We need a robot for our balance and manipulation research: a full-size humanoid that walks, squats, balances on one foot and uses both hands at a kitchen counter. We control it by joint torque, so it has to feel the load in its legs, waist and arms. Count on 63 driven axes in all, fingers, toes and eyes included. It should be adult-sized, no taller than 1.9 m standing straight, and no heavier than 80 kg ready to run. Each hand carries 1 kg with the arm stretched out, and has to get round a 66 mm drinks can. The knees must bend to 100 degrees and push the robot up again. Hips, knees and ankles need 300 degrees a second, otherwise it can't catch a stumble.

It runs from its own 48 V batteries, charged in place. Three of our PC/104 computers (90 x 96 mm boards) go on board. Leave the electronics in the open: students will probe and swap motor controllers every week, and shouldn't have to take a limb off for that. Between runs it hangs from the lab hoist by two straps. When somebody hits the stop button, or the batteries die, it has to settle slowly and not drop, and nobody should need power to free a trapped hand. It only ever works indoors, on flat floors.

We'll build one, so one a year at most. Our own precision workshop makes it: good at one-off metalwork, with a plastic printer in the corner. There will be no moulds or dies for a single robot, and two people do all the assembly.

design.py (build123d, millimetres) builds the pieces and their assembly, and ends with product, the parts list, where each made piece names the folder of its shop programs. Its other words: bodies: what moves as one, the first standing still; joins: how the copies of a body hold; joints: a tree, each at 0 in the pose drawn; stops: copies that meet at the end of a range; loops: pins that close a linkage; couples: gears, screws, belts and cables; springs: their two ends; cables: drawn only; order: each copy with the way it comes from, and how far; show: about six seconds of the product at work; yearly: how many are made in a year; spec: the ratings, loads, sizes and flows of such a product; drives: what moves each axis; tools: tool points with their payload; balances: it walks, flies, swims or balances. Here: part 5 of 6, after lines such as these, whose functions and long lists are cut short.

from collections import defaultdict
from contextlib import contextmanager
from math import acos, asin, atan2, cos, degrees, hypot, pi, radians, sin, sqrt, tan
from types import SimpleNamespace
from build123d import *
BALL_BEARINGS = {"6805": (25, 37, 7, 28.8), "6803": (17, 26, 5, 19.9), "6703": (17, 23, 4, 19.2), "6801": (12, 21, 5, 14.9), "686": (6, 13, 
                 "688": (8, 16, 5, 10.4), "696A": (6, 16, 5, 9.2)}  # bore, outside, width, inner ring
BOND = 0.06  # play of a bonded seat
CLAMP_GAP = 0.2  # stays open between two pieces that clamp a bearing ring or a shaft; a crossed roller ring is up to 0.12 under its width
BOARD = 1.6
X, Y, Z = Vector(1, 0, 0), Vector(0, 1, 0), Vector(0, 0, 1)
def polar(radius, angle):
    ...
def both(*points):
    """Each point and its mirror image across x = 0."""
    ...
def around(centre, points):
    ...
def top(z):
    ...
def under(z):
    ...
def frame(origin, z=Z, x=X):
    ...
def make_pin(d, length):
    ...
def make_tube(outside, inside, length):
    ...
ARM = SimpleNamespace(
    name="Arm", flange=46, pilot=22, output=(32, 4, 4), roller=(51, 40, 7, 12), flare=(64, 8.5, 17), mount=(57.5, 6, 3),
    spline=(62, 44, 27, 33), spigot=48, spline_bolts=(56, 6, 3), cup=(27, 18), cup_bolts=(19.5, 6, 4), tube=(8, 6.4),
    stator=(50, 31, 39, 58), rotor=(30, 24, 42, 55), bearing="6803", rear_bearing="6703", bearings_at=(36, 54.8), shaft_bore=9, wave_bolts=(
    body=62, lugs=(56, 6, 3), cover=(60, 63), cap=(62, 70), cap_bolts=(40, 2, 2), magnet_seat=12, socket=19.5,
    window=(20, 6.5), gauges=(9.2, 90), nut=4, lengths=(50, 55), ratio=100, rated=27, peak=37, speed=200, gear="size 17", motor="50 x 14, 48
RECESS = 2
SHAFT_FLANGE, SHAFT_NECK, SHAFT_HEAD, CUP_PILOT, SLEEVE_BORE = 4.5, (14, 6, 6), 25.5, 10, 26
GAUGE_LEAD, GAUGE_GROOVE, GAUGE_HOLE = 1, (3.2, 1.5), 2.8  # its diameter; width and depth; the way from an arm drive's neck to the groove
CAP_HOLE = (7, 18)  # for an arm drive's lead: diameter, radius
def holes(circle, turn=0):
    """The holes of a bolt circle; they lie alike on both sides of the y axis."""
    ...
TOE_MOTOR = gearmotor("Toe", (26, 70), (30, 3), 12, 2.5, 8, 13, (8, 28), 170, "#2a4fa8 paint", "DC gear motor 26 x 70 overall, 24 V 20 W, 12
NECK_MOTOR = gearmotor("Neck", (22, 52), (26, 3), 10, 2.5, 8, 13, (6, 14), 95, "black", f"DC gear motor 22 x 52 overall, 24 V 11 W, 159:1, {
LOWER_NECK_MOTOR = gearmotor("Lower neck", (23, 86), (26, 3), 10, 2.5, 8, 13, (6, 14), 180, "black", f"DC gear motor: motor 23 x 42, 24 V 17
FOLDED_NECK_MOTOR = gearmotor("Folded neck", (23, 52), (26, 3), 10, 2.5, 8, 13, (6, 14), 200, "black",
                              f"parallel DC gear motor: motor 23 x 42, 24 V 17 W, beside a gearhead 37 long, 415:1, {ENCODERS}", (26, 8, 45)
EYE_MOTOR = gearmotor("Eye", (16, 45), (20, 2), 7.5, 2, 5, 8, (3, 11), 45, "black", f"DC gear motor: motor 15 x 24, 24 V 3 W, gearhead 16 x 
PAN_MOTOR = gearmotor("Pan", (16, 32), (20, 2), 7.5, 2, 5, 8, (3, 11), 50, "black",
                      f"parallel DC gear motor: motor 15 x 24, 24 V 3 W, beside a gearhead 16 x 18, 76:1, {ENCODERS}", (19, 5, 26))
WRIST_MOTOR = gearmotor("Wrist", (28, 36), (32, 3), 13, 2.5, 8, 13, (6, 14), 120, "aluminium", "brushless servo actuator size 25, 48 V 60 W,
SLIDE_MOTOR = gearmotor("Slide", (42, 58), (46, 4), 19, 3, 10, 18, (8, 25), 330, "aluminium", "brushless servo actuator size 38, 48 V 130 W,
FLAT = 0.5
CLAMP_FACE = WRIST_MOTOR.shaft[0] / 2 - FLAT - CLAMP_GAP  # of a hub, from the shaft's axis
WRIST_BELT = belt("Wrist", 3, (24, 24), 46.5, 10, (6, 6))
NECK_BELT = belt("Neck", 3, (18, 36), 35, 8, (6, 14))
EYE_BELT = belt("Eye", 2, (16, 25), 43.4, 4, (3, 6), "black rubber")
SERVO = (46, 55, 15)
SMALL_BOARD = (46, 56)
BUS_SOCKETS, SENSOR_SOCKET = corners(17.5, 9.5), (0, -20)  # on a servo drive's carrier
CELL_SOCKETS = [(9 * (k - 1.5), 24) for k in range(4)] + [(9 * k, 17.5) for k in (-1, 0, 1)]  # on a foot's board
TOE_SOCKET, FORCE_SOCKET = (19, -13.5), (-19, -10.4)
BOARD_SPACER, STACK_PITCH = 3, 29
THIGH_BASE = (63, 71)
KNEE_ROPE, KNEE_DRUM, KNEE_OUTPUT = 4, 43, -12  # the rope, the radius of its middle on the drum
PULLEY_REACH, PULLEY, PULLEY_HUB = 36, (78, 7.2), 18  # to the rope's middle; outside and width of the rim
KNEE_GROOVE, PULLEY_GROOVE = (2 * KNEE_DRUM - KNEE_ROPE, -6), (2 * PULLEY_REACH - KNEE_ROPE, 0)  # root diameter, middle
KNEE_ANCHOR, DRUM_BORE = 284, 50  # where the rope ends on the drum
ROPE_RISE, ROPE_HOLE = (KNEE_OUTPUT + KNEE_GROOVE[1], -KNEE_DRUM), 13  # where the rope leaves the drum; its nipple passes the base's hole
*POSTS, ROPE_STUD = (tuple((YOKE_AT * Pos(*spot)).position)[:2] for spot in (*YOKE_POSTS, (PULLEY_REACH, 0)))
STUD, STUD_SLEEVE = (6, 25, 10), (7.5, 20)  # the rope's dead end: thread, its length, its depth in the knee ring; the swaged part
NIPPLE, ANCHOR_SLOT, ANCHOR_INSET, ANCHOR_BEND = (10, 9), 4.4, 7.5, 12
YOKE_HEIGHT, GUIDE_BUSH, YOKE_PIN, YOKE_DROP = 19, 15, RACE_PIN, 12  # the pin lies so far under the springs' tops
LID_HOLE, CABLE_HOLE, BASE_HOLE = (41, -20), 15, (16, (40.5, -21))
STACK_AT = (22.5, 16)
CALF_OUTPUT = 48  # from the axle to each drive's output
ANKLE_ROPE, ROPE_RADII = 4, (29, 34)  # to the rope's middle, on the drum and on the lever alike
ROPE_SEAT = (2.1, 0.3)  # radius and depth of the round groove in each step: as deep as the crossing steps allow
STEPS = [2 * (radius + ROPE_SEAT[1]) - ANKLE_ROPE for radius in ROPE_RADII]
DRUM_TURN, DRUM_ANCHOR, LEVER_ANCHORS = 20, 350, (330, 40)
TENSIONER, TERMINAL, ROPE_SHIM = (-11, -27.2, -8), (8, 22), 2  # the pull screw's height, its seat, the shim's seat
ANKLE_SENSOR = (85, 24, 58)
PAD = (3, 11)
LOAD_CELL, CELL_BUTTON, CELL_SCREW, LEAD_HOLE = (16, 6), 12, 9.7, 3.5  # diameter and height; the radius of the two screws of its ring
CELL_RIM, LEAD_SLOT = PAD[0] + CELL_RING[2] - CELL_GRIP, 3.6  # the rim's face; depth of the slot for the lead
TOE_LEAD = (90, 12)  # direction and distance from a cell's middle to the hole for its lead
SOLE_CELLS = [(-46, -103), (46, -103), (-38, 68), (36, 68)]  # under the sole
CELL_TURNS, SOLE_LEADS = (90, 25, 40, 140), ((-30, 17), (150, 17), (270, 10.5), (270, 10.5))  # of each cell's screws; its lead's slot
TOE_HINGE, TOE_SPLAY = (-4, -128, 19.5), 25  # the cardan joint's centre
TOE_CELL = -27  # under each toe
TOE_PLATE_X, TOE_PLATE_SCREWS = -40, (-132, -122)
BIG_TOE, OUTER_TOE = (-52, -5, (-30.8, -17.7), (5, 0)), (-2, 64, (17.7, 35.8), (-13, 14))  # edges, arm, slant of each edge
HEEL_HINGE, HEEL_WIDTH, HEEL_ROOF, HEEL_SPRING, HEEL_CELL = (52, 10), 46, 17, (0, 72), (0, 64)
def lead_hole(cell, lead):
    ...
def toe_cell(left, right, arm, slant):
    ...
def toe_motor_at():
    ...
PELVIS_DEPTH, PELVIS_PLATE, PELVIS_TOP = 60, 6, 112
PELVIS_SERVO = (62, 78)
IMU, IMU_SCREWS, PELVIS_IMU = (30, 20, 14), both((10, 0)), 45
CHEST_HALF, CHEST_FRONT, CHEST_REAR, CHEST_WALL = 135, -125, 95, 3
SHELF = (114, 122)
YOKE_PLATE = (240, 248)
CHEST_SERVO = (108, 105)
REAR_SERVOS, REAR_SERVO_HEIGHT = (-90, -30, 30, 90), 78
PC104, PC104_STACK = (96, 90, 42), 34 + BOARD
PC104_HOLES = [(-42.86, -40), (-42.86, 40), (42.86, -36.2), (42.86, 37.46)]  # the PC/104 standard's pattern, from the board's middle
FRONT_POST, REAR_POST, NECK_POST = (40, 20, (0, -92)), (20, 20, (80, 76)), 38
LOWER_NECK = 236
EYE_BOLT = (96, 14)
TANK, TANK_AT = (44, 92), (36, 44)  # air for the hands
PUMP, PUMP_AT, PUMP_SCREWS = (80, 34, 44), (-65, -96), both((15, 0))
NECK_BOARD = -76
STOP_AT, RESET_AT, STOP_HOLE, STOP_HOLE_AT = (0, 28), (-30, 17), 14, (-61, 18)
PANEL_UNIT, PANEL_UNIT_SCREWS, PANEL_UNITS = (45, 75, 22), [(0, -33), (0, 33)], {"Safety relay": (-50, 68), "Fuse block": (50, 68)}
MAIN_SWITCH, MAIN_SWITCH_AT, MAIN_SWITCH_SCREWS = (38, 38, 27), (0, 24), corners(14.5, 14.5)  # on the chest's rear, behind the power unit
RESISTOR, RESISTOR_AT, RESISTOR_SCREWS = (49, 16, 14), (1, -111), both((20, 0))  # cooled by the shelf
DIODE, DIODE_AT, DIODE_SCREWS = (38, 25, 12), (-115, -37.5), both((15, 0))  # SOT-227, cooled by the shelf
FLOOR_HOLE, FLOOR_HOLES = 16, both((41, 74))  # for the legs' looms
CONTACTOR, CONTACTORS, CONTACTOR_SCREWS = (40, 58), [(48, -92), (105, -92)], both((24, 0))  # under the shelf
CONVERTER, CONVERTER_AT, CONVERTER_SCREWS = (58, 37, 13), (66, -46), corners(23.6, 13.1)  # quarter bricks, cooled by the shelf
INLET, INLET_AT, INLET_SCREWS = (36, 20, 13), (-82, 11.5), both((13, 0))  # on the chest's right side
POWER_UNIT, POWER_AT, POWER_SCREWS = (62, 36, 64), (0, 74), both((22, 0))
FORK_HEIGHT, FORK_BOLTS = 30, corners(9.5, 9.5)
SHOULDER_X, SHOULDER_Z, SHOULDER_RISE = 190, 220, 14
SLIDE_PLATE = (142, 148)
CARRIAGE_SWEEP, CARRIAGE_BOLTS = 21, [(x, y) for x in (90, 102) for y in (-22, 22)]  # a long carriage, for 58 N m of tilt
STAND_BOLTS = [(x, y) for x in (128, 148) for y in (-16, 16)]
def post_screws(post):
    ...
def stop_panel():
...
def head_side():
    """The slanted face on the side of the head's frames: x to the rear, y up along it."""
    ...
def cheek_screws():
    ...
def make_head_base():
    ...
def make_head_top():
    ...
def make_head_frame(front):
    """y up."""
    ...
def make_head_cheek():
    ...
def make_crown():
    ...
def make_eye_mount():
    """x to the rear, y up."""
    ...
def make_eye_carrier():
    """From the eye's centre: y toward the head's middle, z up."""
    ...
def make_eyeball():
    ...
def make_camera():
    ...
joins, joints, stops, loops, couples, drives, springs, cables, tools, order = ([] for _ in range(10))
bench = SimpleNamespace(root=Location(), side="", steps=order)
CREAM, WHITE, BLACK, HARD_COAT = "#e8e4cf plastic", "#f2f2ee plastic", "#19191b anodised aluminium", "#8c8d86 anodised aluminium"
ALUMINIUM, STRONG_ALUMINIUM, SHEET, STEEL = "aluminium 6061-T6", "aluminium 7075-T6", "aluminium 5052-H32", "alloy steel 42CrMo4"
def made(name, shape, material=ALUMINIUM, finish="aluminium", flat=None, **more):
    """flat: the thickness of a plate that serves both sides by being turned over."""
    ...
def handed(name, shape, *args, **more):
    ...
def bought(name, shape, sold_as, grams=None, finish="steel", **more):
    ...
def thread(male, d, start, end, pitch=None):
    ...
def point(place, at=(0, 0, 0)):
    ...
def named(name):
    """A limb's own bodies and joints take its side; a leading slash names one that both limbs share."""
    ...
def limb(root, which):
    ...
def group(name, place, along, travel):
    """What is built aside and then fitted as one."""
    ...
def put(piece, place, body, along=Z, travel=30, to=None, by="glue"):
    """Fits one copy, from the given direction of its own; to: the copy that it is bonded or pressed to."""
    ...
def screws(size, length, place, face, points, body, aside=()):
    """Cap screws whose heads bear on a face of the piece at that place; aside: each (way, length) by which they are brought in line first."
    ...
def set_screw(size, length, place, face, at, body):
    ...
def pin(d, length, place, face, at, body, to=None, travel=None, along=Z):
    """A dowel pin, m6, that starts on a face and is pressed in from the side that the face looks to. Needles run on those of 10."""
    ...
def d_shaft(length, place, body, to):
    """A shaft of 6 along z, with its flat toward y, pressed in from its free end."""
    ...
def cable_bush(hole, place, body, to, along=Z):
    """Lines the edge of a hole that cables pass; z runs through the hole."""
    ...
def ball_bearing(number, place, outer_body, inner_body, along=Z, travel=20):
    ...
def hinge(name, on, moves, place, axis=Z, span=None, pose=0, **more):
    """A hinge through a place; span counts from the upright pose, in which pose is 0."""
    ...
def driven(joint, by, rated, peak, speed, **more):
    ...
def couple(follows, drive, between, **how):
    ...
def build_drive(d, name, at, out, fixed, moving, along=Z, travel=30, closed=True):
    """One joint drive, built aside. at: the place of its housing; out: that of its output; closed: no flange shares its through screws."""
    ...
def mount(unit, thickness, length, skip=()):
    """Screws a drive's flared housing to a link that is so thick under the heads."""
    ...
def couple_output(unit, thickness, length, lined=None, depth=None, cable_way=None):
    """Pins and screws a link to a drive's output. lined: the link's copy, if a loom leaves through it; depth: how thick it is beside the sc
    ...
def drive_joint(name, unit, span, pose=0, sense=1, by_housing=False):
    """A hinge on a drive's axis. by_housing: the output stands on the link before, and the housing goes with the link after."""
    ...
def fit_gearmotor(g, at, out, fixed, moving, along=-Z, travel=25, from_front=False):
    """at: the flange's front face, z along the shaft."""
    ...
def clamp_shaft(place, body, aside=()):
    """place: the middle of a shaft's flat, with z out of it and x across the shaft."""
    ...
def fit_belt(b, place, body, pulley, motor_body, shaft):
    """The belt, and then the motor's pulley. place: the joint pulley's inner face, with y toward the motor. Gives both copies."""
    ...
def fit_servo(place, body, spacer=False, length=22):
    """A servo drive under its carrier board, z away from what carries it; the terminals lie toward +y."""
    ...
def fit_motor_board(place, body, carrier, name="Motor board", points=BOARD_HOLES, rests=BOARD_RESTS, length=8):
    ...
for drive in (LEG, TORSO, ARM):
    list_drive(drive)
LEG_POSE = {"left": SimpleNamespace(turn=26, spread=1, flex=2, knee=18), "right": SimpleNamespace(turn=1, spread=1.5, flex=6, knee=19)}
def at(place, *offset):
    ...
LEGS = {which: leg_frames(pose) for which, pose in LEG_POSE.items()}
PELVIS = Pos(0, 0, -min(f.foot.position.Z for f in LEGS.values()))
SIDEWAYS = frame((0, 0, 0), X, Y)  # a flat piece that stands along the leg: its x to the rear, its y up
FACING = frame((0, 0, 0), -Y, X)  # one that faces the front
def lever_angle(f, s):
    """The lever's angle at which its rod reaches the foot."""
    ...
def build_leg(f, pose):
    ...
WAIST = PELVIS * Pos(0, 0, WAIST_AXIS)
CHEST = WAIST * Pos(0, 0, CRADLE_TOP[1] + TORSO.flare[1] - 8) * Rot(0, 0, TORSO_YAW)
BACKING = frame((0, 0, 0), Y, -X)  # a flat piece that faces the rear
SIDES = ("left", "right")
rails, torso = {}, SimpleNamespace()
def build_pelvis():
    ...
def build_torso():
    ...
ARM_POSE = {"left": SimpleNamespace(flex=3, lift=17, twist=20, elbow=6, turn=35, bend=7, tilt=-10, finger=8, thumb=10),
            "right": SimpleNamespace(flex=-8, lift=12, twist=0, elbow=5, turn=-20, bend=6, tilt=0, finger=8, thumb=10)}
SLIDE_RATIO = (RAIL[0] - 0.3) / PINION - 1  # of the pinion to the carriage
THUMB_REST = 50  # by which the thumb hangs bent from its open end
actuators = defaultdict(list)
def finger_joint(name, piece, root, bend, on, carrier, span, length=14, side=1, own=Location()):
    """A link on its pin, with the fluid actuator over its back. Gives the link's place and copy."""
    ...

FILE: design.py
def build_hand(yoke, pose):
    hand = yoke * SIDEWAYS.inverse()
    flange, back = hand * Pos(0, 0, PALM_TOP), hand * Pos(FINGER[1] / 2, 0, 0) * SIDEWAYS
    plate = put("Palm flange", flange, "hand")
    for hole in PALM_HOLES:
        cable_bush(PALM_HOLE, flange * Pos(*hole), "hand", plate)
    palm = put("Palm", back * Pos(0, 0, -FINGER[1]), "hand", -Y)
    screws(3, 8, flange, top(1.9), [(0, y) for y in PALM_SCREWS], "hand")
    put("Wrist force sensor", hand * Pos(0, 0, WRIST_SENSOR[1]), "hand")  # 40 below the axes' crossing
    screws(3, 10, flange, under(0), WRIST_BOLTS, "hand")
    put("Valve block", back * Pos(0, VALVES_AT), "hand")
    put("Palm pad", back * Pos(*PALM_PAD_AT, -FINGER[1]) * Rot(0, 180, 0), "hand", travel=5, to=palm)
    screws(3, 20, back * Pos(0, VALVES_AT), top(VALVES[2]), VALVE_SCREWS, "hand")
    fit_motor_board(back * Pos(*VALVE_BOARD_AT), "hand", palm, "Valve board", VALVE_BOARD_HOLES, (), 10)
    for finger in ("middle", "index", "ring", "little"):
        y, z = KNUCKLES[finger]
        side = 1 if y < 0 else -1
        root, link = finger_joint(f"{finger} 1", "Phalanx", hand * frame((0, y, z), Z, -Y), pose.finger, "hand", palm, (0, 85), side=side)
        with_tip = root * Pos(0, 0, -PHALANX)
        finger_joint(f"{finger} 2", "Finger tip", with_tip, pose.finger, f"{finger} 1", link, (0, 85), side=side)
    upright = frame((0, 0, 0), Y, Z)
    root, base = finger_joint("thumb opposition", "Thumb base", hand * Pos(0, *THUMB_AT) * upright, pose.thumb, "hand", palm, (0, 85), 12, own=upright.inverse())
    root, link = finger_joint("thumb 1", "Phalanx", root * upright.inverse() * thumb_root(), pose.thumb + THUMB_REST, "thumb opposition", base, (0, 85))
    finger_joint("thumb 2", "Finger tip", root * Pos(0, 0, -PHALANX), pose.thumb, "thumb 1", link, (0, 85))
    put("Hand shell", hand, "hand", travel=60)
    for s in (1, -1):
        screws(2.5, 6, hand, (X * s, s * SHELL[0]), [(0, PALM_TOP + 2.5)], "hand")
    holder = put("Hand yoke", yoke, "hand", Y)
    screws(3, 10, hand, top(WRIST_SENSOR[2] + 6), WRIST_BOLTS, "hand")
    tools.append({"on": palm, "at": point(hand, (-25, 0, -135)), "payload_kg": 1})  # what the wrist's sensor and drives bear
    return hand, holder


def build_wrist(a, pose):
    wrist, g = a.fore * Pos(0, 0, -FOREARM), WRIST_MOTOR
    put("Wrist block", a.fore * Pos(0, 0, WRIST_BLOCK[0]), "forearm", -Z)
    screws(4, 10, a.fore, under(WRIST_BLOCK[0] + 4.2), BLOCK_SCREWS, "forearm")
    front, rear, gimbal = wrist * Pos(0, -WRIST_HALF, 0) * FACING, wrist * Pos(0, WRIST_HALF, 0) * BACKING, wrist * Rot(0, pose.bend, 0) * SIDEWAYS
    yoke = gimbal * Rot(0, 0, pose.tilt)
    motor, second = front * Pos(0, WRIST_BELT.between), gimbal * Pos(0, 0, 10 + g.flange[1])
    clamped = -1 if bench.side == "right" else 1  # both hands have the same yoke
    with group("wrist gimbal", wrist, -Z, 30):
        block = put("Wrist gimbal", gimbal, "wrist")
        tilting = fit_gearmotor(g, second, second * Rot(0, 0, pose.tilt - 90 * clamped), "wrist", "hand", Z, 40, from_front=True)
        stubs = [gimbal * frame((s * 15.3, 0, 0), X * s, Y * s) for s in (-1, 1)]
        pins = [d_shaft(length, stub, "wrist", block) for stub, length in zip(stubs, (24, 12))]
        for spot in GIMBAL_SCREWS:
            set_screw(4, 6, gimbal, top(9 - FLAT), spot, "wrist")
    for place, axle in zip((front, rear), pins):
        with group("wrist drive" if place is front else "wrist stay", place, Z, 45):
            plate = put("Wrist plate", place, "forearm")
            outer, inner = ball_bearing("686", place, "forearm", "wrist")
            joins.extend([[outer, plate, "press"], [inner, axle, "press"]])
            if place is front:
                bending = fit_gearmotor(g, motor, motor, "forearm", "wrist motor")
        screws(3, 10, place, top(WRIST_PLATE), both((11, FOREARM + WRIST_BLOCK[1] - 3.5)), "forearm")
    wheel = put("Wrist joint pulley", stubs[0] * Pos(0, 0, WRIST_HALF + 5.3 - 15.3), "wrist", to=pins[0])
    loop, driving = fit_belt(WRIST_BELT, front * Pos(0, 0, 5.3), "forearm", motor * Pos(0, 0, 5.3), "wrist motor", bending[1])
    couple("wrist motor", "wrist bend", (driving, wheel), belt=loop)
    with group("hand", gimbal, Z, 15):
        a.hand, a.yoke = build_hand(yoke, pose)
    a.motors = motor, second
    clamp_shaft(yoke * frame((clamped * (CLAMP_FACE + CLAMP_GAP), 0, sum(YOKE_HUB) / 2), X * clamped, Y), "hand")
    with group("yoke cheek", yoke, -Z, 12):
        cheek = put("Yoke cheek", yoke, "hand")
        put("Yoke bush", yoke * Pos(0, 0, YOKE_CHEEK[0]), "hand", to=cheek, by="press")
    screws(3, 12, yoke, under(YOKE_CHEEK[0]), YOKE_SCREWS, "hand")
    hinge("wrist motor", "forearm", "wrist motor", motor)
    hinge("wrist bend", "forearm", "wrist", wrist, Y, (-60, 60), pose.bend)
    hinge("wrist tilt", "wrist", "hand", gimbal, Z, (-30, 30), pose.tilt)
    driven("wrist bend", bending, 3.3, 4.8, 200)
    driven("wrist tilt", tilting, 3.3, 4.8, 200)


def build_limb_drive(name, link, turn, link_body, body, spine):
    """A drive that stands on an arm link and turns the spine behind it. Gives it, and the spine's frame with z up."""
    out = link * frame((0, LINK_FLANGE[1], 0), Y, X)
    place = out * Rot(0, 0, turn)
    upright = place * Pos(0, 0, -LINK_FLANGE[1]) * Rot(0, 180, 0)
    put("Arm retainer", place, body)
    unit = build_drive(ARM, name, place, out, body, link_body, closed=False)
    mount(unit, 4.5, 10)
    with group(f"{body} spine", place, Z, 20):
        flange = place * Pos(0, 0, ARM.cap[1])
        put("Arm flange", flange, body)
        put(spine, upright * Pos(0, ARM_SPINE[1] / 2, 0) * FACING, body, -Y)
        screws(4, 10, flange, under(4.2), SPINE_SCREWS, body)
    screws(ARM.lugs[2], ARM.lengths[1], flange, top(7), holes(ARM.lugs), body)
    unit.link = put("Arm link", link, link_body, -Y)
    couple_output(unit, LINK_FLANGE[1] - LINK_FLANGE[0], 16)
    return unit, upright


def build_inner_shoulder(a, pose):
    motor, first = slide_motor_place(), shoulder_axis()
    with group("slide", Location(), Z, 60):
        put("Slide plate", Pos(0, 0, SLIDE_PLATE[0]), "slide")
        put("Shoulder stand", first, "slide", Y)
        screws(4, 12, Location(), under(SLIDE_PLATE[0]), STAND_BOLTS, "slide")
        case, shaft = fit_gearmotor(SLIDE_MOTOR, motor, motor, "slide", "pinion")
        pinion = put("Pinion", motor * Pos(0, 0, 13), "pinion", to=shaft)
    screws(4, 12, Location(), top(SLIDE_PLATE[1]), CARRIAGE_BOLTS, "slide")
    a.first = build_drive(ARM, "shoulder 1", first, first * Rot(0, 0, pose.flex), "slide", "shoulder", [Z, -X, Y], [9, 6, 90])
    mount(a.first, 5, 10)
    hinge("inner shoulder", "/chest", "slide", Pos(0, 0, SHELF[1]), -Z, (-15, 15))
    hinge("pinion", "slide", "pinion", motor)
    couple("pinion", "inner shoulder", (pinion, rails[bench.side]), ratio=-round(SLIDE_RATIO + 1, 2), unit=True)
    driven("inner shoulder", (case, shaft), 53, 66, 30)

def build_arm(a, pose):
    bracket = a.bracket = a.first.out * frame((0, 0, -SHOULDER_FLANGE[1]), X, Y)
    link = a.link = bracket * Rot(0, 0, 90 - SHOULDER_RISE + pose.lift)
    couple_output(a.first, SHOULDER_FLANGE[1] - SHOULDER_FLANGE[0], 16, put("Shoulder bracket", bracket, "shoulder", -Y), cable_way=SHOULDER_WAY)
    a.second = build_drive(ARM, "shoulder 2", bracket * Pos(0, 0, -LINK_OUTPUT), link * Pos(0, 0, -LINK_OUTPUT), "shoulder", "arm link", travel=70)
    mount(a.second, 5, 10)
    with group("arm", link, -Z, 80):
        a.third, a.upper = build_limb_drive("shoulder 3", link, pose.twist, "arm link", "upper arm", "Upper spine")
        elbow = a.upper * frame((LINK_OUTPUT, 0, -UPPER_ARM), -X, -Y)
        a.elbow_link = elbow * Pos(0, 0, LINK_OUTPUT) * Rot(0, 0, 180 + pose.elbow)
        with group("elbow", elbow, -Y, 60):
            put("Elbow ring", elbow, "upper arm")
            a.elbow = build_drive(ARM, "elbow", elbow, a.elbow_link * Pos(0, 0, -LINK_OUTPUT), "upper arm", "elbow link")
            mount(a.elbow, 5, 10)
        screws(5, 12, elbow, under(3.5), [(0, z) for z in ELBOW_SCREWS], "upper arm")
        faces = lambda place: (place * Pos(0, -ARM_SPINE[1] / 2, 0) * FACING, place * Pos(0, ARM_SPINE[1] / 2, 0) * BACKING)
        front, rear = faces(a.upper)
        a.upper_servos = [*(front * Pos(0, z) for z in UPPER_SERVOS), rear * Pos(0, sum(UPPER_SERVOS) / 2)]
        for place in a.upper_servos:
            fit_servo(place, "upper arm")
        with group("forearm", a.elbow_link, -Z, 80):
            a.turn, a.fore = build_limb_drive("forearm", a.elbow_link, pose.turn - 90, "elbow link", "forearm", "Forearm spine")
            side = a.fore * frame((-23, 0, FOREARM_SERVO), -X, -Y)
            put("Forearm side", side, "forearm")
            screws(3, 6, side, top(2), [(0, z - FOREARM_SERVO) for z in SIDE_PLATE_SCREWS], "forearm")
            build_wrist(a, pose)
            a.fore_servos = [*(face * Pos(0, FOREARM_SERVO) for face in faces(a.fore)), side * Pos(0, 0, 5)]
            for place in a.fore_servos:
                fit_servo(place, "forearm", length=20)
        couple_output(a.elbow, 7, 18, a.turn.link)
    couple_output(a.second, 7, 18, a.third.link)
    drive_joint("shoulder 1", a.first, (-60, 180), pose.flex)
    drive_joint("shoulder 2", a.second, (-10, 150), pose.lift)
    drive_joint("shoulder 3", a.third, (-90, 90), pose.twist, by_housing=True)
    drive_joint("elbow", a.elbow, (0, 120), pose.elbow)
    drive_joint("forearm turn", a.turn, (-90, 90), pose.turn, by_housing=True)


# ---------------------------------------------------------------- Neck and head
NECK_ROLL, HEAD_YAW, HEAD_ROLL = -6, 8, 7
NECK_FOOT = CHEST * Pos(0, 0, LOWER_NECK)
NECK_STEM = NECK_FOOT * Rot(0, NECK_ROLL, 0)
NECK_TOP = NECK_STEM * Rot(0, 0, HEAD_YAW) * Pos(0, 0, NECK)
HEAD = NECK_TOP * Rot(0, HEAD_ROLL, 0)
INVERTED = frame((0, 0, 0), -Z, -Y)  # a neck fork that hangs on the cross, its motor to the rear

made("Neck fork", make_neck_fork)
made("Neck cross", make_neck_cross)
made("Neck column", make_neck_column)
made("Yaw plate", make_yaw_plate)
made("Yaw shaft", make_yaw_shaft, STRONG_ALUMINIUM, threads=[thread(True, YAW_THREAD[0], *((0, 0, z) for z in YAW_THREAD[2:]), YAW_THREAD[1])])
bought("Yaw nut", make_yaw_nut, "slotted ring nut M12 x 1, 17 x 4", threads=[thread(False, YAW_THREAD[0], (0, 0, 0), (0, 0, YAW_NUT[1]), YAW_THREAD[1])])
made("Head base", make_head_base, finish=BLACK)
made("Head top", make_head_top, finish=BLACK)
made("Front head frame", lambda: make_head_frame(True))
made("Rear head frame", lambda: make_head_frame(False))
made("Head cheek", make_head_cheek, finish=BLACK)
made("Crown", make_crown, "PA12", WHITE)
handed("eye mount", make_eye_mount, finish=BLACK)
bought("Eye spacer", lambda: make_tube(BALL_BEARINGS["686"][1] - BOND, 11, EYE_SPACER), "ground outer ring spacer 11 x 13 x 2")
made("Eye carrier", make_eye_carrier, finish=BLACK)
made("Eyeball", make_eyeball, "PA12", WHITE)
bought("Camera", make_camera, "colour camera head 640 x 480, 60 frames/s, with lens", 5, "black")
bought("Microphone", lambda: make_pin(*MICROPHONE), "electret microphone 6 x 5", 1, "black")


def fork_screws(place, body):
    screws(3, 8, place, top(FORK_BASE - FORK_HEIGHT - 3.1), FORK_BOLTS, body)


def neck_axis(name, fork, at_fork, fork_body, cross, at_cross, cross_body):
    """The bearing, pin, motor and clamp that hang a cross in a fork. at_cross: where the fork would be with the joint at 0."""
    outer, inner = ball_bearing("686", at_fork * frame((FORK_GAP, 0, 0), X, Y), fork_body, cross_body)
    joins.extend([[outer, fork, "press"], [inner, pin(6, 12, at_cross, (X, NECK_CROSS - 6), (0, 0), cross_body, cross), "press"]])
    motor = frame((-FORK_GAP - FORK_CHEEK, 0, 0), X, Z)
    g = {"lower neck pitch": FOLDED_NECK_MOTOR, "lower neck roll": LOWER_NECK_MOTOR}.get(name, NECK_MOTOR)  # a straight one would reach into the right shoulder
    rating = (1.4, 2.5, 290) if g is NECK_MOTOR else (3.3, 4.5, 110)
    parts = fit_gearmotor(g, at_fork * motor, at_cross * motor, fork_body, cross_body, [-Z, X, -Z, X], [9, 2.8, 5.2, 20])
    clamp_shaft(at_cross * frame((-CROSS_CLAMP, -CLAMP_FACE - CLAMP_GAP, 0), -Y, Z), cross_body, ((Z, 7), (Y - X * 0.15, 150)) if g is LOWER_NECK_MOTOR else ())
    driven(name, parts, *rating)


def build_gimbal(name, centre, roll, lower, upper, fit_upper, spans):
    """Pitch and roll about one point: two forks and a cross. fit_upper builds what stands on the upper fork."""
    body, hanging = f"{name} cross", centre * Rot(0, roll, 0) * INVERTED
    fork = put("Neck fork", centre, lower)
    fork_screws(centre, lower)
    cross = put("Neck cross", centre, body)
    neck_axis(f"{name} pitch", fork, centre, lower, cross, centre, body)
    with group(upper, hanging, -Z, 40):
        fit_upper()
        fork = put("Neck fork", hanging, upper)
        fork_screws(hanging, upper)
    neck_axis(f"{name} roll", fork, hanging, upper, cross, centre * INVERTED, body)
    hinge(f"{name} pitch", lower, body, centre, X, spans[0])
    hinge(f"{name} roll", body, upper, centre, Y, spans[1], roll)


def build_neck():
    foot, turned_part = NECK_STEM, NECK_TOP * Pos(0, 0, -NECK)
    motor = foot * Pos(0, NECK_BELT.between, YAW_PLATE[0])
    column = put("Neck column", foot, "neck")
    rings = [ball_bearing("6801", foot * Pos(0, 0, z), "neck", "neck top", along) for z, along in zip(YAW_BEARINGS, (-Z, Z))]
    put("Yaw plate", foot * Pos(0, 0, YAW_PLATE[0]), "neck")
    screws(3, 8, foot, top(YAW_PLATE[1] - 3.1), FORK_BOLTS, "neck")
    parts = fit_gearmotor(NECK_MOTOR, motor, motor, "neck", "yaw motor")
    with group("yaw shaft", foot, Z, 70):
        shaft = put("Yaw shaft", turned_part, "neck top")
        wheel = put("Neck joint pulley", turned_part * Pos(0, 0, YAW_PULLEY), "neck top", -Z, 70, shaft)
    put("Yaw nut", turned_part * Pos(0, 0, YAW_BEARINGS[0] - YAW_NUT[1]), "neck top", -Z, 12)
    joins.extend([*([outer, column, "press"] for outer, _ in rings), [rings[1][1], shaft, "press"]])
    loop, driving = fit_belt(NECK_BELT, foot * Pos(0, 0, YAW_PULLEY), "neck", motor * Pos(0, 0, YAW_PULLEY - YAW_PLATE[0]), "yaw motor", parts[1])
    couple("yaw motor", "neck yaw", (driving, wheel), belt=loop)
    hinge("yaw motor", "neck", "yaw motor", motor)
    hinge("neck yaw", "neck", "neck top", foot, Z, (-90, 90), HEAD_YAW)
    driven("neck yaw", parts, 2.7, 4, 145)


def build_eye():
    g, (x, y, z) = EYE_MOTOR, EYE
    plate, eye = Pos(EYE_MOUNT[0], 0, 0) * SIDEWAYS, Pos(*EYE)
    motor, carrier = plate * Pos(y + EYE_BELT.between, z, 5) * Rot(180, 0, 90), eye * Rot(0, 0, 90)
    mount_plate = put("eye mount", plate, "/head")
    tilting = fit_gearmotor(g, motor, motor, "/head", "tilt motor")
    width = BALL_BEARINGS["686"][2]
    rings = [ball_bearing("686", plate * Pos(y, z), "/head", "eye carrier", -Z)]
    put("Eye spacer", plate * Pos(y, z, width), "/head")
    rings.append(ball_bearing("686", plate * Pos(y, z, width + EYE_SPACER), "/head", "eye carrier"))
    with group("eye", eye, X, 25):
        holder = put("Eye carrier", carrier, "eye carrier")
        axle = d_shaft(24, frame((CARRIER_LEG[1], y, z), -X, Z), "eye carrier", holder)
        below = Pos(0, 0, CARRIER_FLOOR[0])
        panning = fit_gearmotor(PAN_MOTOR, carrier * below * Rot(0, 0, 180), eye * below, "eye carrier", "eye")
        ball = put("Eyeball", eye, "eye", to=panning[1])
        for s in (1, -1):
            put("Camera", eye * frame((0, -3, s * LENS_RISE), -Y, X), "eye", to=ball)
    wheel = frame((EYE_MOUNT[0] - 0.3, y, z), -X, Z)
    pulley = put("Eye joint pulley", wheel, "eye carrier", to=axle)
    joins.extend(j for outer, inner in rings for j in ([outer, mount_plate, "press"], [inner, axle, "press"]))
    loop, driving = fit_belt(EYE_BELT, wheel, "/head", motor * Pos(0, 0, 5.3), "tilt motor", tilting[1])
    couple("tilt motor", "eye tilt", (driving, pulley), belt=loop)
    hinge("tilt motor", "/head", "tilt motor", motor)
    hinge("eye tilt", "/head", "eye carrier", eye, X, (-25, 25))
    hinge("eye pan", "eye carrier", "eye", eye, Z, (-40, 40))
    driven("eye tilt", tilting, 0.15, 0.3, 400)
    driven("eye pan", panning, 0.1, 0.2, 600)


def build_head():
    faces = {"Front head frame": HEAD * Pos(0, HEAD_Y[0], 0) * FACING, "Rear head frame": HEAD * Pos(0, HEAD_Y[1], 0) * BACKING}
    put("Head base", HEAD * Pos(0, 0, HEAD_BASE[0]), "head")
    for side in SIDES:
        with limb(HEAD, side):
            with group("eye drive", Location(), -Y, 70):
                build_eye()
            screws(2.5, 8, Location(), under(HEAD_BASE[0] + 2.6), [(sum(EYE_MOUNT) / 2, y) for y in EYE_MOUNT_SCREWS], "/head")
    front, rear = faces.values()
    put("Front head frame", front, "head", Y, 70)
    with group("head computer", rear, Z, 60):
        put("Rear head frame", rear, "head")
        computer = rear * Pos(0, HEAD_COMPUTER) * Rot(0, 180, 0)
        put("Computer", computer, "head")
        screws(3, 40, computer, top(PC104_STACK), PC104_HOLES, "head")
    for face in faces.values():
        screws(2.5, 10, face, top(HEAD_WALL), [(x, sum(HEAD_BASE) / 2) for x in BASE_SCREWS], "head")
    roof = HEAD * Pos(0, HEAD_MIDDLE, HEAD_TOP[1])
    with group("head top", HEAD, Z, 30):
        put("Head top", HEAD * Pos(0, 0, HEAD_TOP[0]), "head")
        unit = roof * Pos(*HEAD_IMU, HEAD_TOP[0] - HEAD_TOP[1]) * Rot(0, 180, 0)
        put("Inertial unit", unit, "head")
        screws(3, 18, unit, top(IMU[2]), IMU_SCREWS, "head")
        crown = put("Crown", roof, "head")
        screws(3, 6, roof, top(2), CROWN_SCREWS, "head")
        for spot in CROWN_MICROPHONES:
            put("Microphone", roof * Pos(*spot, CROWN - HEAD_TOP[1] - 2.5), "head", to=crown)
    for face in faces.values():
        screws(2.5, 10, face, top(HEAD_WALL), [(x, sum(HEAD_TOP) / 2) for x in HEAD_SCREWS], "head")
    for side in SIDES:
        with limb(HEAD, side):
            cheek = put("Head cheek", head_side(), "/head")
            screws(2.5, 8, head_side(), top(CHEEK_SHEET), cheek_screws(), "/head")
            fit_motor_board(head_side() * Pos(0, 0, CHEEK_SHEET), "/head", cheek)
            for spot in CHEEK_MICROPHONES:
                put("Microphone", head_side() * Pos(*spot, -1), "/head", to=cheek)


# ---------------------------------------------------------------- The order of assembly
build_pelvis()
build_torso()
ARMS = {side: SimpleNamespace() for side in SIDES}
for side in SIDES:
    with limb(PELVIS, side):
        build_leg(LEGS[side], LEG_POSE[side])
    with limb(CHEST, side):
        build_inner_shoulder(ARMS[side], ARM_POSE[side])
build_gimbal("lower neck", NECK_FOOT, NECK_ROLL, "chest", "neck", build_neck, ((-30, 30), (-25, 25)))
yoke_plate = put("Yoke plate", CHEST * Pos(0, 0, YOKE_PLATE[0]), "chest", [Z, -Y], [12, 200])
screws(5, 12, CHEST, top(YOKE_PLATE[1] - 4), [*post_screws(FRONT_POST), *both(*post_screws(REAR_POST))], "chest")
for spot in both(EYE_BOLT):
    put("Eye bolt", CHEST * Pos(*spot, YOKE_PLATE[1]), "chest")
fit_motor_board(CHEST * Pos(0, NECK_BOARD, YOKE_PLATE[1]) * Rot(0, 0, 90), "chest", yoke_plate, length=10)
build_gimbal("upper neck", NECK_TOP, HEAD_ROLL, "neck top", "head", build_head, ((-28, 30), (-15, 15)))
for side in SIDES:
    with limb(CHEST, side):
        build_arm(ARMS[side], ARM_POSE[side])

# ---------------------------------------------------------------- Looms, steel cables and hoses
SLEEVE, RED, BLUE, BROWN, PALE, BEIGE = "black rubber", "#b3202a rubber", "#2848a8 rubber", "#5c2018 rubber", "white rubber", "#cdbb94 rubber"
HERE = Location()
PLUG_HEIGHT, PLUG_AT, BUS = SERVO[2] + BOARD + 4, SMALL_BOARD[1] / 2, BUS_SOCKETS[0][0]
COMPUTER_FACES = (49.4, 34.4)  # of the two front boards in the head


def on(body, place, *offsets):
    return [(named(body), Vector(point(place, offset))) for offset in offsets]


def cable(d, finish, *runs):
    route = [stop for run in runs for stop in run]
    legs = [(b[1] - a[1]).normalized() for a, b in zip(route, route[1:])]
    ways = [(before + after).normalized() for before, after in zip(legs[:1] + legs, legs + legs[-1:])]
    cables.append({"d": d, "finish": finish, "through": [[body, [round(v, 2) for v in at], [round(v, 3) for v in along]] for (body, at), along in zip(route, ways)]})


def terminal(body, servo, x=0, out=8, up=2):
    """From a carrier board's supply and motor terminal."""
    return on(body, servo, (x, PLUG_AT, PLUG_HEIGHT), (x, PLUG_AT + out, PLUG_HEIGHT + up))


def socket(body, board, x=SENSOR_SOCKET[0], y=SENSOR_SOCKET[1], height=PLUG_HEIGHT):
    """From an upright socket on a board."""
    return on(body, board, (x, y, height), (x, y, height + 6))


def leads(unit):
    """The way through the window in a drive's rear cover to its stator; the branches to the encoder board's socket and to the torque gauges are laid with it."""
    d = unit.d
    y, mouth, height = CAP_HOLE[1] if d is ARM else d.window[0], d.socket, d.cover[1] + BOARD + 1.8
    under_cap = [(0, -mouth), (5, -22), (13, -16), (16.2, -4), (16.2, 4), (13, 11), (5, 17)] if d is ARM else [(0, mouth), (0, mouth + 3)]
    cable(2, SLEEVE, on(unit.fixed, unit.at, *((*spot, height) for spot in under_cap), (0, y, d.cap[1] - 1)))
    (reach, angle), wall, floor, rear = d.gauges, (d.tube[1] - GAUGE_LEAD) / 2 - 0.1, RECESS + GAUGE_GROOVE[1] / 2, d.cap[1]
    gauges = [(SHAFT_NECK[0] / 2 + 0.5, 9), (reach - 0.3, 7), (reach, 5)] if d is ARM else [(reach + 1, 6)]
    way_out = [*gauges, (reach - 1.5, floor), (wall + 1.5, floor), (wall, floor + 2), (wall, floor + 6), (wall, rear - 4), (wall, rear + 0.5)]
    slack = [(0, 0, rear + 6), (0, 10, rear + 6), (0, y - 1, rear + 3)] if d is ARM else [(*polar(radius, turn), rear + 1) for radius, turn in ((11, -70), (15, -10), (19, 45), (24, 85))]
    cable(GAUGE_LEAD, PALE, on(unit.moving, unit.out, *((*unmirrored(*polar(radius, angle)), z) for radius, z in way_out)), on(unit.fixed, unit.at, *slack, (0, y, rear - 1)))
    return on(unit.fixed, unit.at, (0, y + 1, d.cap[1] + 5), (0, y, d.cap[1] - 1), (0, d.window[0], d.stator[3]))


def unmirrored(x, y):
    """A place on a board that isn't mirrored with its limb."""
    return (-x if bench.side == "right" else x), y


def centre_way(unit, reach=0):
    """Through a drive's centre tube, from its rear to beyond its output."""
    return on(unit.moving, unit.out, (0, 0, unit.d.cap[1] + 3), (0, 0, unit.d.cap[1] - 12), (0, 0, 10), (0, 0, -reach))


def motor_end(body, place, g):
    return on(body, place, (0, 0, -g.case[1] - 7), (0, 0, -g.case[1]))


def rope_way(d, rope, anchor, sense, leaves, z):
    """From a nipple through its slot and round the drum, to the angle at which the rope leaves it."""
    radius, inset = (d + rope) / 2, d / 2 - ANCHOR_INSET
    entry = anchor - sense * (degrees(acos(inset / radius)) + 14)
    slot = [Vector(polar(inset, anchor)) + Vector(polar(along, anchor - 90 * sense)) for along in (NIPPLE[0] / 2, 0.7 * sqrt(radius ** 2 - inset ** 2))]
    return [*((p.X, p.Y, z) for p in slot), *((*polar(radius, entry + (leaves - entry) * k / 4), z) for k in range(5))]


def wire_leg(f):
    front, rear = (Pos(0, y, 0) * face * Pos(-s * PELVIS_SERVO[0], PELVIS_SERVO[1], PELVIS_PLATE) * Rot(0, 0, -90 * s)
                   for s, y, face in ((-1, -PELVIS_DEPTH, FACING), (1, PELVIS_DEPTH, BACKING)))
    stack = [f.thigh * Pos(*STACK_AT, THIGH_BASE[1] + k * STACK_PITCH) for k in range(4)]
    splice = (0, 60, 177)
    cable(10, SLEEVE, on("/pelvis", HERE, (6, 10, 92), (6, -14, 70), (6, -42, 30), (8, -70, -4), (34, -94, -28)),
          on("hip housing", f.second.at, (0, 0, 108)), centre_way(f.second, 14), on("thigh", f.thigh, (58, 52, 432), (86, 22, 405), (92, -16, 362), (76, -54, 320), (52, -58, 296)),
          centre_way(f.third, 16), on("thigh", f.thigh, (-56, 62, 234), (-44, 88, 205), (-12, 84, 182), splice), on("thigh", stack[3], (-BUS, PLUG_AT, PLUG_HEIGHT)))
    for servo, s in ((front, -1), (rear, 1)):
        cable(6, BLUE, on("/pelvis", HERE, (6, 10, 92), (8, s * 34, 94), (10, s * 66, 90), (16, s * 86, 84)), terminal("/pelvis", servo, 8)[::-1])
    cable(6, SLEEVE, socket("/pelvis", rear), on("/pelvis", HERE, (112, 98, 92), (142, 62, 112), (136, 22, 150), (108, 4, 168)), leads(f.first))
    cable(6, SLEEVE, terminal("/pelvis", front, -8), on("/pelvis", HERE, (20, -96, 56), (22, -102, 8), (38, -114, -56)), on("hip housing", f.second.at, (8, 46, 106)), leads(f.second))

    def round_stack(servo):
        """From the terminal, over the board's corner, to the room between the stack and the outer panels."""
        return terminal("thigh", servo, 0, 6, 0.5) + on("thigh", servo, *((x, y, PLUG_HEIGHT + 1.5) for x, y in ((8.5, 37), (16.5, 30), (24.5, 20), (30.5, 6))))

    def through_base(angle):
        spot = around(BASE_HOLE[1], [polar(3.6, angle)])[0]
        return (*spot, THIGH_BASE[1] + 2), (*spot, THIGH_BASE[0] - 1)

    cable(6, BROWN, round_stack(stack[3]), on("thigh", f.thigh, (51, -4, 181), (44, -17, 187), (*LID_HOLE, 198), (41, -22, 215), (33, -48, 225), (18, -62, 242), (12, -56, 280), (4, -42, 312)),
          leads(f.third))
    for k, servo in enumerate(stack):  # from the loom's splice, a pair of its own to each drive
        height = at(f.thigh.inverse() * servo).Z + PLUG_HEIGHT
        down = [(6 * k - 12, 54, 162), (5 * k - 9, 53, height + 12)] if k < 3 else []
        cable(5.5, RED, on("thigh", f.thigh, splice, *down, (7, 56, height + 2)), terminal("thigh", servo, -10, 7, 0.5)[::-1])
    cable(6, BROWN, round_stack(stack[0]), on("thigh", f.thigh, (53, 0, 88), (49, -17, 81), *through_base(0), (51, -28, 54), (66, -34, 52), (82, -20, 48)), leads(f.knee))
    ways_down = ([(53, 0, 116), (46, -21, 101), *through_base(240), (35, -33, 54), (20, -52, 50)], [(52, -2, 145), (44, -18, 128), (39, -19, 104), *through_base(120), (31, -25, 55), (18, -46, 54)])
    for k, (x, unit, tail) in enumerate(((1, f.ankle_units[1], []), (-5, f.ankle_units[-1], [(10, -48, -75), (36, -47, -82), (46, -46, -110), (46, -46, -290), (38, -46, -322), (14, -44, -334)]))):
        cable(6, BROWN if k else RED, round_stack(stack[k + 1]), on("thigh", f.thigh, *ways_down[k], (x - 6, -60, 46), (-48, -58, 18)),
              on("calf", f.calf, (-44, -50, -26), (-16, -52, -46), (x, -42, -58), (x + 2, -40, -66), *tail), leads(unit)[1:])
    board = f.foot_board * Pos(0, 0, BOARD_SPACER)
    cable(4, RED, socket("thigh", stack[0])[:1], on("thigh", f.thigh, (36, -4, 95), (58, 2, 96), (76, 12, 70), (92, 16, 30), (96, 8, 4)), centre_way(f.knee, 26),
          on("calf", f.calf, (-50, -4, -2), (-58, -30, -22), (-50, -48, -44), (-46, -47, -66), (-46, -46, -110), (-46, -46, -300)),
          on("calf", f.ankle, (-46, -48, 40), (-44, -56, 16)), on("foot", f.foot, (-30, -74, 92), (10, -92, 88), (40, -96, 76)), on("foot", board, (0, -PLUG_AT, 6)))
    cable(3, SLEEVE, socket("foot", board, *unmirrored(*TOE_SOCKET), 7), on("foot", f.foot, (-44, -60, 76), (-44, -56, 56), (-30, -58, 46), (20, -60, 40), (42, -72, 38)),
          motor_end("foot", f.foot * Pos(TOE_PLATE_X + 5, *toe_motor_at()) * Rot(0, -90, 0), TOE_MOTOR))
    cable(3, SLEEVE, socket("foot", board, *unmirrored(*FORCE_SOCKET), 6), on("foot", f.foot, (48, -54, 70), (52, -20, 46), (ANKLE_SENSOR[0] / 2, -4, 42)))
    outward = 1 if bench.side == "right" else -1  # the slack of both feet's leads lies to the robot's right

    lying = (CELL_RIM + PAD[0] + LEAD_SLOT) / 2

    def to_cell(cell, lead, face):
        """Down the lead's hole, and along its slot to the cell's rim."""
        hole, rim = lead_hole(cell, lead), lead_hole(cell, (lead[0], LOAD_CELL[0] / 2))
        return [(*hole, face + 2), (*hole, lying + 2), (*lead_hole(cell, (lead[0], lead[1] - 1.8)), lying), (*rim, lying)]

    tips = []
    for cell, lead in zip(SOLE_CELLS, SOLE_LEADS):
        x, y = lead_hole(cell, lead)
        above = (x + outward * 4, y + 6, 38) if y > 0 else (x - 0.5, y, 30) if x < 0 else (x + 12, y - 7, 22)
        tips += [("foot", HERE, [above, *to_cell(cell, lead, ANKLE_SENSOR[1] if y > 0 else PAD[1])])]
    tips += [("heel", HERE, [(0, 92, 12), (0, 83, lying), (0, HEEL_CELL[1] + LOAD_CELL[0] / 2, lying)])]
    for name, sizes, splay in (("big toe", BIG_TOE, 0), ("outer toe", OUTER_TOE, TOE_SPLAY)):
        x = toe_cell(*sizes)[0]
        tips += [(name, Pos(*TOE_HINGE[:2]) * Rot(0, 0, splay), [(x + outward * 4, TOE_CELL + 10, 39), *to_cell((x, TOE_CELL), TOE_LEAD, TOE_HINGE[2] + 6)])]
    for k, (body, place, end) in enumerate(tips):
        x, y, _ = at(place, *end[0])
        way_there = [(outward * (58 + 3 * k), y, 44 + 2 * k)] if y > 0 else [(outward * (74 + 2 * k), -96 - 3 * k, 62), ((outward * 60 + x) / 2, -128 - 2 * k, 64)]
        way_there += [(x * 1.15, y - 10, 54)] * (k < 2)
        cable(2.5, PALE, socket("foot", board, *CELL_SOCKETS[k], 6), on("foot", f.foot, (outward * 44, -58 + 3 * k, 96), (outward * (80 + 3 * k), -50 + 3 * k, 84), *way_there),
              on(body, f.foot * place, *end))

    over_pulley = [(x, 0, z - YOKE_DROP) for x, z in [(-PULLEY_REACH, -4), *(polar(PULLEY_REACH, a) for a in range(180, -1, -30)), (PULLEY_REACH, -4)]]
    cable(KNEE_ROPE, "steel", on("calf", f.knee.out, *rope_way(KNEE_GROOVE[0], KNEE_ROPE, KNEE_ANCHOR, 1, 186, KNEE_GROOVE[1])),
          on("thigh", f.thigh, *((*ROPE_RISE, z) for z in (0, 4, *THIGH_BASE))), on("yoke", f.yoke, *over_pulley),
          on("thigh", f.thigh, (*ROPE_STUD, THIGH_BASE[0] - STUD[2] + STUD[1] + STUD_SLEEVE[1])))
    for s, name in ((1, "outer"), (-1, "inner")):
        (small, large), (inner, outer), drum, angle = STEPS, ROPE_RADII, f.ankle_units[s], s * lever_angle(f, s)
        crossing, proud = 180 + DRUM_TURN + angle, ANKLE_ROPE - 2 * ROPE_SEAT[1]
        cable(ANKLE_ROPE, "steel", on(f"{name} ankle lever", f.levers[s], *rope_way(small, proud, LEVER_ANCHORS[0], 1, 180 - angle, inner)),
              on(drum.moving, drum.out, *rope_way(small, proud, DRUM_ANCHOR, 1, crossing, inner - CALF_OUTPUT)[-2::-1]))
        cable(ANKLE_ROPE, "steel", on(f"{name} ankle lever", f.levers[s], *rope_way(large, proud, LEVER_ANCHORS[1], -1, 180 - angle, outer)),
              on(drum.moving, drum.out, *((*polar(outer, crossing + (115 - crossing) * k / 4), outer - CALF_OUTPUT + 0.7 * k) for k in range(1, 5)),
                 (-5, 28, TENSIONER[0]), (0, TENSIONER[2] + ROPE_SHIM + TERMINAL[1], TENSIONER[0])))

def wire_chest():
    """The looms of one side; the four rear drivers serve the waist and the slides, the two front ones the first shoulder drives."""
    front = Pos(0, CHEST_FRONT, 0) * FACING * Pos(*CHEST_SERVO, CHEST_WALL) * Rot(0, 0, 180)
    inner, outer = (Pos(0, CHEST_REAR, 0) * BACKING * Pos(x, REAR_SERVO_HEIGHT, CHEST_WALL) * Rot(0, 0, 180) for x in REAR_SERVOS[1::-1])
    a, left = ARMS[bench.side], bench.side == "left"
    cable(6, RED, on("/chest", HERE, (53, 30, 96), (42, 38, 94), (26, 62, 86), (20, 72, 68)))
    cable(6, SLEEVE, on("/chest", HERE, (53, 46, 96), (45, 52, 94), (34, 70, 86), (29, 80, 68)))
    cable(5, RED if left else BLUE, on("/chest", HERE, (10, 66, 68), (12, 56, 92), (14, 0, 103), (16, -90, 98), (24, -130, 92), (52, -142, 80), (86, -150, 60)), terminal("/chest", front, 8)[::-1])
    cable(4, SLEEVE, on("/chest", HERE, (60, -122, 46), (56, -134, 56), (72, -146, 56)), terminal("/chest", front, 14)[::-1])
    cable(4, SLEEVE, on("/chest", HERE, (28, 80, 68), (40, 84, 74), (46, 74, 44), (46, 10, 40), (48, -24, 48), (60, -40, 46)))
    for servo, x in ((inner, 26), (outer, 30)):
        cable(4, RED, on("/chest", HERE, (x, 92, 30), (x + 4, 108, 30)), terminal("/chest", servo, 8)[::-1])
    cable(4, SLEEVE, terminal("/chest", outer, -8), on("/chest", HERE, (124, 118, 50), (146, 100, 84), (142, 72, 128), (112, 56, 150)), on("slide", HERE, (70, 34, 156), (40, 0, 200), (42, -30, 222)),
          motor_end("slide", slide_motor_place(), SLIDE_MOTOR))
    cable(5, SLEEVE, terminal("/chest", front, -10), on("/chest", HERE, (140, -146, 66), (152, -122, 96), (140, -84, 136)), on("slide", HERE, (104, -48, 170), (70, -24, 206)), leads(a.first))
    cable(5, SLEEVE, on("/chest", HERE, (20, 60, 68), (30, 40, 92), (42, 12, 108), (44, 10, 128), (46, 6, 170)), centre_way(a.first, -2),
          on("shoulder", a.bracket, (0, 38.5, 4.5), (0, 34.5, 15), (0, 34.5, 42), (0, 18, 62)), centre_way(a.second, 10), on("arm link", a.link, (0, 16, -51), (0, 62, -46)), on("upper arm", a.upper, (0, 38, -118)),
          terminal("upper arm", a.upper_servos[2], 0, 12)[::-1])
    hose = RED if left else BLUE
    for colour, shift in ((RED, 0), (BLUE, 4.5)):
        cable(4, colour, on("/chest", HERE, (TANK_AT[0] * (1 if (colour is hose) else -1), TANK_AT[1], SHELF[1] + TANK[1]), (44, 48 + shift, 228), (90, 44 + shift, 228)),
              on("slide", HERE, (128, 36 + shift, 238)), on("shoulder", a.bracket, (30, 34, shift), (39, 8, 26 + shift), (30, -26, 30 + shift), (2, -39, 30 + shift), (-26, -29, 26 + shift)),
              on("arm link", a.link, (-36, 30, 12 + shift)), on("upper arm", a.upper, (36, -6 - shift, -70), (35, 4 - shift, -118), (28, 8 - shift, -160), (28, 12 - shift, -230), (38, 28 + shift, -290)),
              on("forearm", a.fore, (42, 8 - shift, -66), (35, 7 - shift, -118), (28, 8 - shift, -156), (24, 30, -188 - shift), (-14, 42, -196 + shift), (-58 + 3 * shift, 30, -214), (-62 + 3 * shift, 20, -250 + shift),
                 (-34, 18, -266)), on("hand", a.hand, (-12, 23, -40), (-12, 23 - shift / 2, -60), (-8, 27, -72), (8, 25, -78), (12, VALVES[0] / 2, VALVES_AT + 4 - 2 * shift)))


def wire_arm(a):
    upper, lower, rear = a.upper_servos
    cable(4, BROWN, terminal("upper arm", upper, -8, 1, 7), on("upper arm", a.upper, (-30, -42, -92), (-8, -36, -60)), on("shoulder", a.bracket, (-38, -6, 56), (-16, 6, 66)), leads(a.second))
    cable(4, RED, terminal("upper arm", rear, 10, 14), on("upper arm", a.upper, (-10, 30, -130), (-3, 28, -125), (0, 19, -122)), leads(a.third)[1:])
    cable(4, SLEEVE, socket("upper arm", lower), on("upper arm", a.upper, (-20, -36, -246), (-48, -16, -262)), leads(a.elbow))
    for s in (1, -1):
        for colour, first, second, bulge in ((RED, upper, lower, 34), (SLEEVE, lower, rear, 36), (BROWN, upper, rear, 32)):
            start, end = socket("upper arm", first, BUS * s, 9.5), socket("upper arm", second, BUS * s * (1 if second is lower else -1), -9.5)
            middle = (at(a.upper.inverse() * first).Z + at(a.upper.inverse() * second).Z) / 2
            cable(3, colour, start, on("upper arm", a.upper, (s * bulge, -26, middle + 14), (s * (bulge + 2), -20 if second is lower else 16, middle - 8)), end[::-1])
    front, back, side = a.fore_servos
    beside = at(a.fore.inverse() * a.elbow_link, 0, 52, -42)
    between = (Vector(beside.X, beside.Y).normalized() + Vector(16, 36).normalized()).normalized() * 72
    cable(5, SLEEVE, socket("upper arm", rear), on("upper arm", a.upper, (-24, 34, -226), (-56, 16, -266), (-60, 2, -294)), centre_way(a.elbow, 10),
          on("elbow link", a.elbow_link, (0, 18, -50), (0, 52, -42)), on("forearm", a.fore, (between.X, between.Y, -76), (16, 36, -104)), terminal("forearm", back, -8, 1, 8)[::-1])
    cable(4, RED, terminal("forearm", back, 8, 0.5, 3), on("forearm", a.fore, (-2, 26, -125), (0, 19, -122)), leads(a.turn)[1:])
    for s in (1, -1):
        cable(3, RED if s > 0 else BROWN, terminal("forearm", front, 12 * s, 0.5, 5), on("forearm", a.fore, (s * 32, -28, -128), (s * 36 - 4, -26 if s < 0 else 0, -150)),
              socket("forearm", back if s > 0 else side, -BUS if s > 0 else BUS, -9.5)[::-1])
    cable(3, SLEEVE, socket("forearm", front), on("forearm", a.fore, (20, -30, -188), (28, 0, -196), (12, 19, -204)), on("forearm", a.motors[0], (0, 0, -WRIST_MOTOR.case[1])))
    cable(3, SLEEVE, socket("forearm", side), on("forearm", a.fore, (-62, 0, -196), (-82, -6, -226), (-64, -12, -256)), motor_end("wrist", a.motors[1], WRIST_MOTOR))
    cable(3, SLEEVE, socket("forearm", back), on("forearm", a.fore, (10, 44, -204), (22, 44, -250)), on("hand", a.hand, (14, 28, -36), (12, 23, -60), (16, 26, -84), (18, 20, -98), (13, 16, -102)))
    cable(2, SLEEVE, on("hand", a.hand, (8, 21, -48), (12, 25, -52), (12, 24, -62), (20, 24, -84), (18, 10, -98), (13, 8, -102)))
    cable(2.5, SLEEVE, on("hand", a.hand, (12.5, 2.5, -96.5), (15, 2.5, -93), (15, 2.5, VALVES_AT - VALVES[1] / 2)))
    cable(2.5, SLEEVE, on("hand", a.hand, (13, -6, -111.5), (18, -6, -108), (19, 0, -100), (18, 0, -95)))
    for k, (body, root) in enumerate(actuators[bench.side]):  # each sleeve holds an actuator's hose and its angle sensor's wires
        own = [] if body == "hand" else on(body, root, (0, 20, PHALANX), (0, 9, PHALANX - 16)) if body.endswith("1") else on(body, root, (-16, 0, 26), (-10, 14, 22))
        y = at(a.hand.inverse() * root).Y
        cable(2.5, SLEEVE, on("hand", a.hand, (18, 15 - 3 * k, VALVES_AT - VALVES[1] / 2), (18, 15 - 3 * k, -95), (22, max(y, -30), -116)), own, on(body, root, (0, 13, 16), (0, 7, 11)))


def wire_trunk():
    pitch, yaw = torso.pitch, torso.yaw
    for x, y in FLOOR_HOLES:  # each leg's loom hangs behind the waist, with the slack for its pitch and yaw
        s = 1 if x > 0 else -1
        cable(10, SLEEVE, on("chest", CHEST, (s * POWER_UNIT[0] / 2, y, 48), (x - s, y, 26), (x, y, 8), (x, y, -12)), on("waist", WAIST, (s * 52, 104, 4), (s * 78, 134, -42)),
              on("pelvis", PELVIS, (s * 56, 150, 126), (s * 18, 128, 98), (s * 6, 92, 96), (s * 6, 54, 96), (s * 6, 10, 92)))
    cable(6, SLEEVE, on("chest", CHEST, (40, -78, 30), (18, -82, 22), (12, -82, -4)), on("waist", WAIST, (28, -62, 24), (35, -24, 6), (42, -5, 0), (64, 0, 0)),
          on("pelvis", WAIST, (98, 2, -2), (116, 30, -28), (90, 66, -66), (34, 96, -96)), on("pelvis", PELVIS, (0, 92, 84), (0, 54, 82), (0, 10, 94)))
    cable(6, SLEEVE, on("pelvis", WAIST, (72, -8, -6), (100, -12, -8), (104, -32, -44), (56, -50, -76), (0, -44, -90), (-56, -52, -78), (-96, -36, -52)), on("pelvis", PELVIS, (-102, -6, 158), (-93, 0, 142)))
    rear = [CHEST * Pos(0, CHEST_REAR, 0) * BACKING * Pos(x, REAR_SERVO_HEIGHT, CHEST_WALL) * Rot(0, 0, 180) for x in REAR_SERVOS[1:3]]
    cable(5.5, SLEEVE, terminal("chest", rear[0], -8), on("chest", CHEST, (30, 122, -4), (32, 86, -34)), on("waist", WAIST, (46, 38, 36)), leads(pitch))
    cable(5.5, SLEEVE, terminal("chest", rear[1], -8), on("chest", CHEST, (-42, 108, 32), (-44, 84, 34), (-42, 62, 70), (-18, 44, 92)), leads(yaw))
    for colour, x, z in ((RED, 0, 0), (SLEEVE, -4, 4)):  # the pump's two leads
        cable(3, colour, on("chest", CHEST, (x - 24, 62, 72), (x - 30, 40, 92 + z), (x - 40, -10, 90 + z), (x - 46, PUMP_AT[1] + PUMP[1] / 2, 88 + z)))
    for s, colour in ((1, RED), (-1, BLUE)):  # pressure and vacuum
        cable(4, colour, on("chest", CHEST, (PUMP_AT[0] + 5 * s, PUMP_AT[1] + PUMP[1] / 2, 84), (-36 + 5 * s, -30, 95), (-14 + 5 * s, 16, 102), (7 * s, 42, 106), (7 * s, 44, 124), (7 * s, 46, 190),
                            (16 * s, 46, 212), (s * (TANK_AT[0] - 6), TANK_AT[1], SHELF[1] + TANK[1] - 5)))
    panel, unit_top, edge = CHEST * stop_panel(), 8 + POWER_UNIT[2], SHELF[1] + PANEL_UNITS["Fuse block"][1] - PANEL_UNIT[1] / 2
    for x, colour in ((5, RED), (-5, RED)):  # from the main fuse to the main switch, and back to the branch fuses
        cable(8, colour, on("chest", CHEST, *((x, y, MAIN_SWITCH_AT[1]) for y in (POWER_AT[1] + POWER_UNIT[1] / 2, CHEST_REAR + CHEST_WALL))))
    cable(4, RED, on("chest", panel * Pos(*STOP_AT), (-10, 0, -26)), on("chest", CHEST, (20, 70, 152), (40, 73, 156), (60, 75, 148), (62, 87, 142), (62, 97, 143), (62, 101, edge)))
    for x, depth in ((59, 14), (63, 18)):  # the reset button's two leads
        cable(2, BLUE, on("chest", panel * Pos(*RESET_AT), (-7, 0, -depth)), on("chest", CHEST, (x - 4, 91 - depth, 138), (x, 81, 137.5), (x, 92, 137.5), (x - 4, 99, 142), (x - 6, 101, edge)))
    cable(5, SLEEVE, on("chest", CHEST, (69, 101, edge), (76, 101, 138), (98, 94, 133), (110, 72, 131), (112, 63, 119), (103, 60, 109), (62, 58, 109), (42, 62, 102), (27, 66, unit_top)))
    for colour, start, shift in ((BROWN, [(CONVERTER_AT[0] - CONVERTER[0] / 2, -36, 107), (10, -24, 107), (-56, -12, 109)], 0), (BLUE, [(-84, CONVERTER_AT[1] + CONVERTER[1] / 2, 109), (-100, 8, 109)], 8)):
        cable(4, colour, on("chest", CHEST, *start, (-104 - shift, 47, 109), (-108 - shift, 58, 118), (-108 - shift, 70, 134), (-99 - shift / 2, 92 + shift / 2, 139), (-72 + shift, 100 + shift / 2, 140),
                            (-64 + shift, 101, edge)))  # each converter's output
    cable(6, SLEEVE, on("chest", CHEST, (-40, 101, edge), (-48, 105, 134), (-96, 103, 129), (-110, 80, 129), (-112, 67, 119), (-102, 63, 109), (-62, 62, 109), (-42, 64, 102), (-27, 66, unit_top)))
    (first, y), (second, _), low = *CONTACTORS, SHELF[0] - CONTACTOR[1]
    for x, side in ((first - 10, 0), (second + 10, 8)):  # the drives' supply, through both contactors and back to the fuses
        cable(8, RED, on("chest", CHEST, (14 + side, 60, 8 + POWER_UNIT[2]), (26 + side, 44, 92), (34 + side, 0, 90), (40 + side, -44, 76), (x, y + 32, low + 4), (x, y + 4, low + 4)))
    cable(8, RED, on("chest", CHEST, (first + 14, y, low + 4), (second - 14, y, low + 4)))
    (x, z), half = (RESISTOR_AT[0], SHELF[0] - RESISTOR[2] / 2), RESISTOR[0] / 2
    cable(5, BROWN, on("chest", CHEST, (second, y - 16, low + 4), (90, -118, 62), (56, -119, 84), (36, -115, 103), (x + half, RESISTOR_AT[1], z)))  # the brake's contact
    cable(5, SLEEVE, on("chest", CHEST, (x, RESISTOR_AT[1] + RESISTOR[1] / 2, z), (3, -80, 105), (5, -20, 98), (3, 40, 92), (2, 60, unit_top)))
    for x, _ in CONTACTORS:  # the coils, each on a contact of the safety relay
        cable(3, SLEEVE, on("chest", CHEST, (6, 60, 8 + POWER_UNIT[2]), (18, 36, 98), (24, -30, 96), (x - 6, y + 34, 88), (x, y + CONTACTOR[0] / 2, 88)))
    for x, y in both(CONVERTER_AT):
        cable(5, BROWN, on("chest", CHEST, (x * 0.3, 62, 8 + POWER_UNIT[2]), (x * 0.45, 40, 98), (x * 0.65, -4, 104), (x * 0.68, y + CONVERTER[1] / 2, 107)))
    cable(3, SLEEVE, on("chest", CHEST, (-60, -64.5, 107), (-84, -72, 98), (-114, -80, 94), (-116, -97, 92)))  # the dump valve
    cable(8, RED, on("chest", CHEST, (-CHEST_HALF - CHEST_WALL, INLET_AT[0], 19), (-137, -76, 40), (-128, -64, 62), (-122, -42, 84), (DIODE_AT[0] - 6, DIODE_AT[1], SHELF[0] - DIODE[2])))
    cable(8, RED, on("chest", CHEST, (DIODE_AT[0] + 6, DIODE_AT[1], SHELF[0] - DIODE[2]), (-102, -38, 82), (-66, -38, 68), (-47, -10, 70), (-44, 40, 72), (-POWER_UNIT[0] / 2, 64, 62)))
    cable(6, "#8c1e3c rubber", on("chest", CHEST, (-8, 62, 68), (-14, 40, 98), (-10, -60, 100), (-2, -128, 92), (20, -146, 60), (22, -144, 16), (4, -130, -14), (-14, -104, -6), (-16, -84, 24), (-40, -78, 30)))
    cable(4, SLEEVE, on("chest", CHEST, (60, -122, 30), (56, -132, 34), (0, -136, 40), (-56, -132, 34), (-60, -122, 30)))
    cable(3, SLEEVE, on("pelvis", PELVIS, (0, 10, 94), (12, 24, 100), (25, 34, 110), (24, 42, 126), (IMU[0] / 2, PELVIS_IMU, 127)))
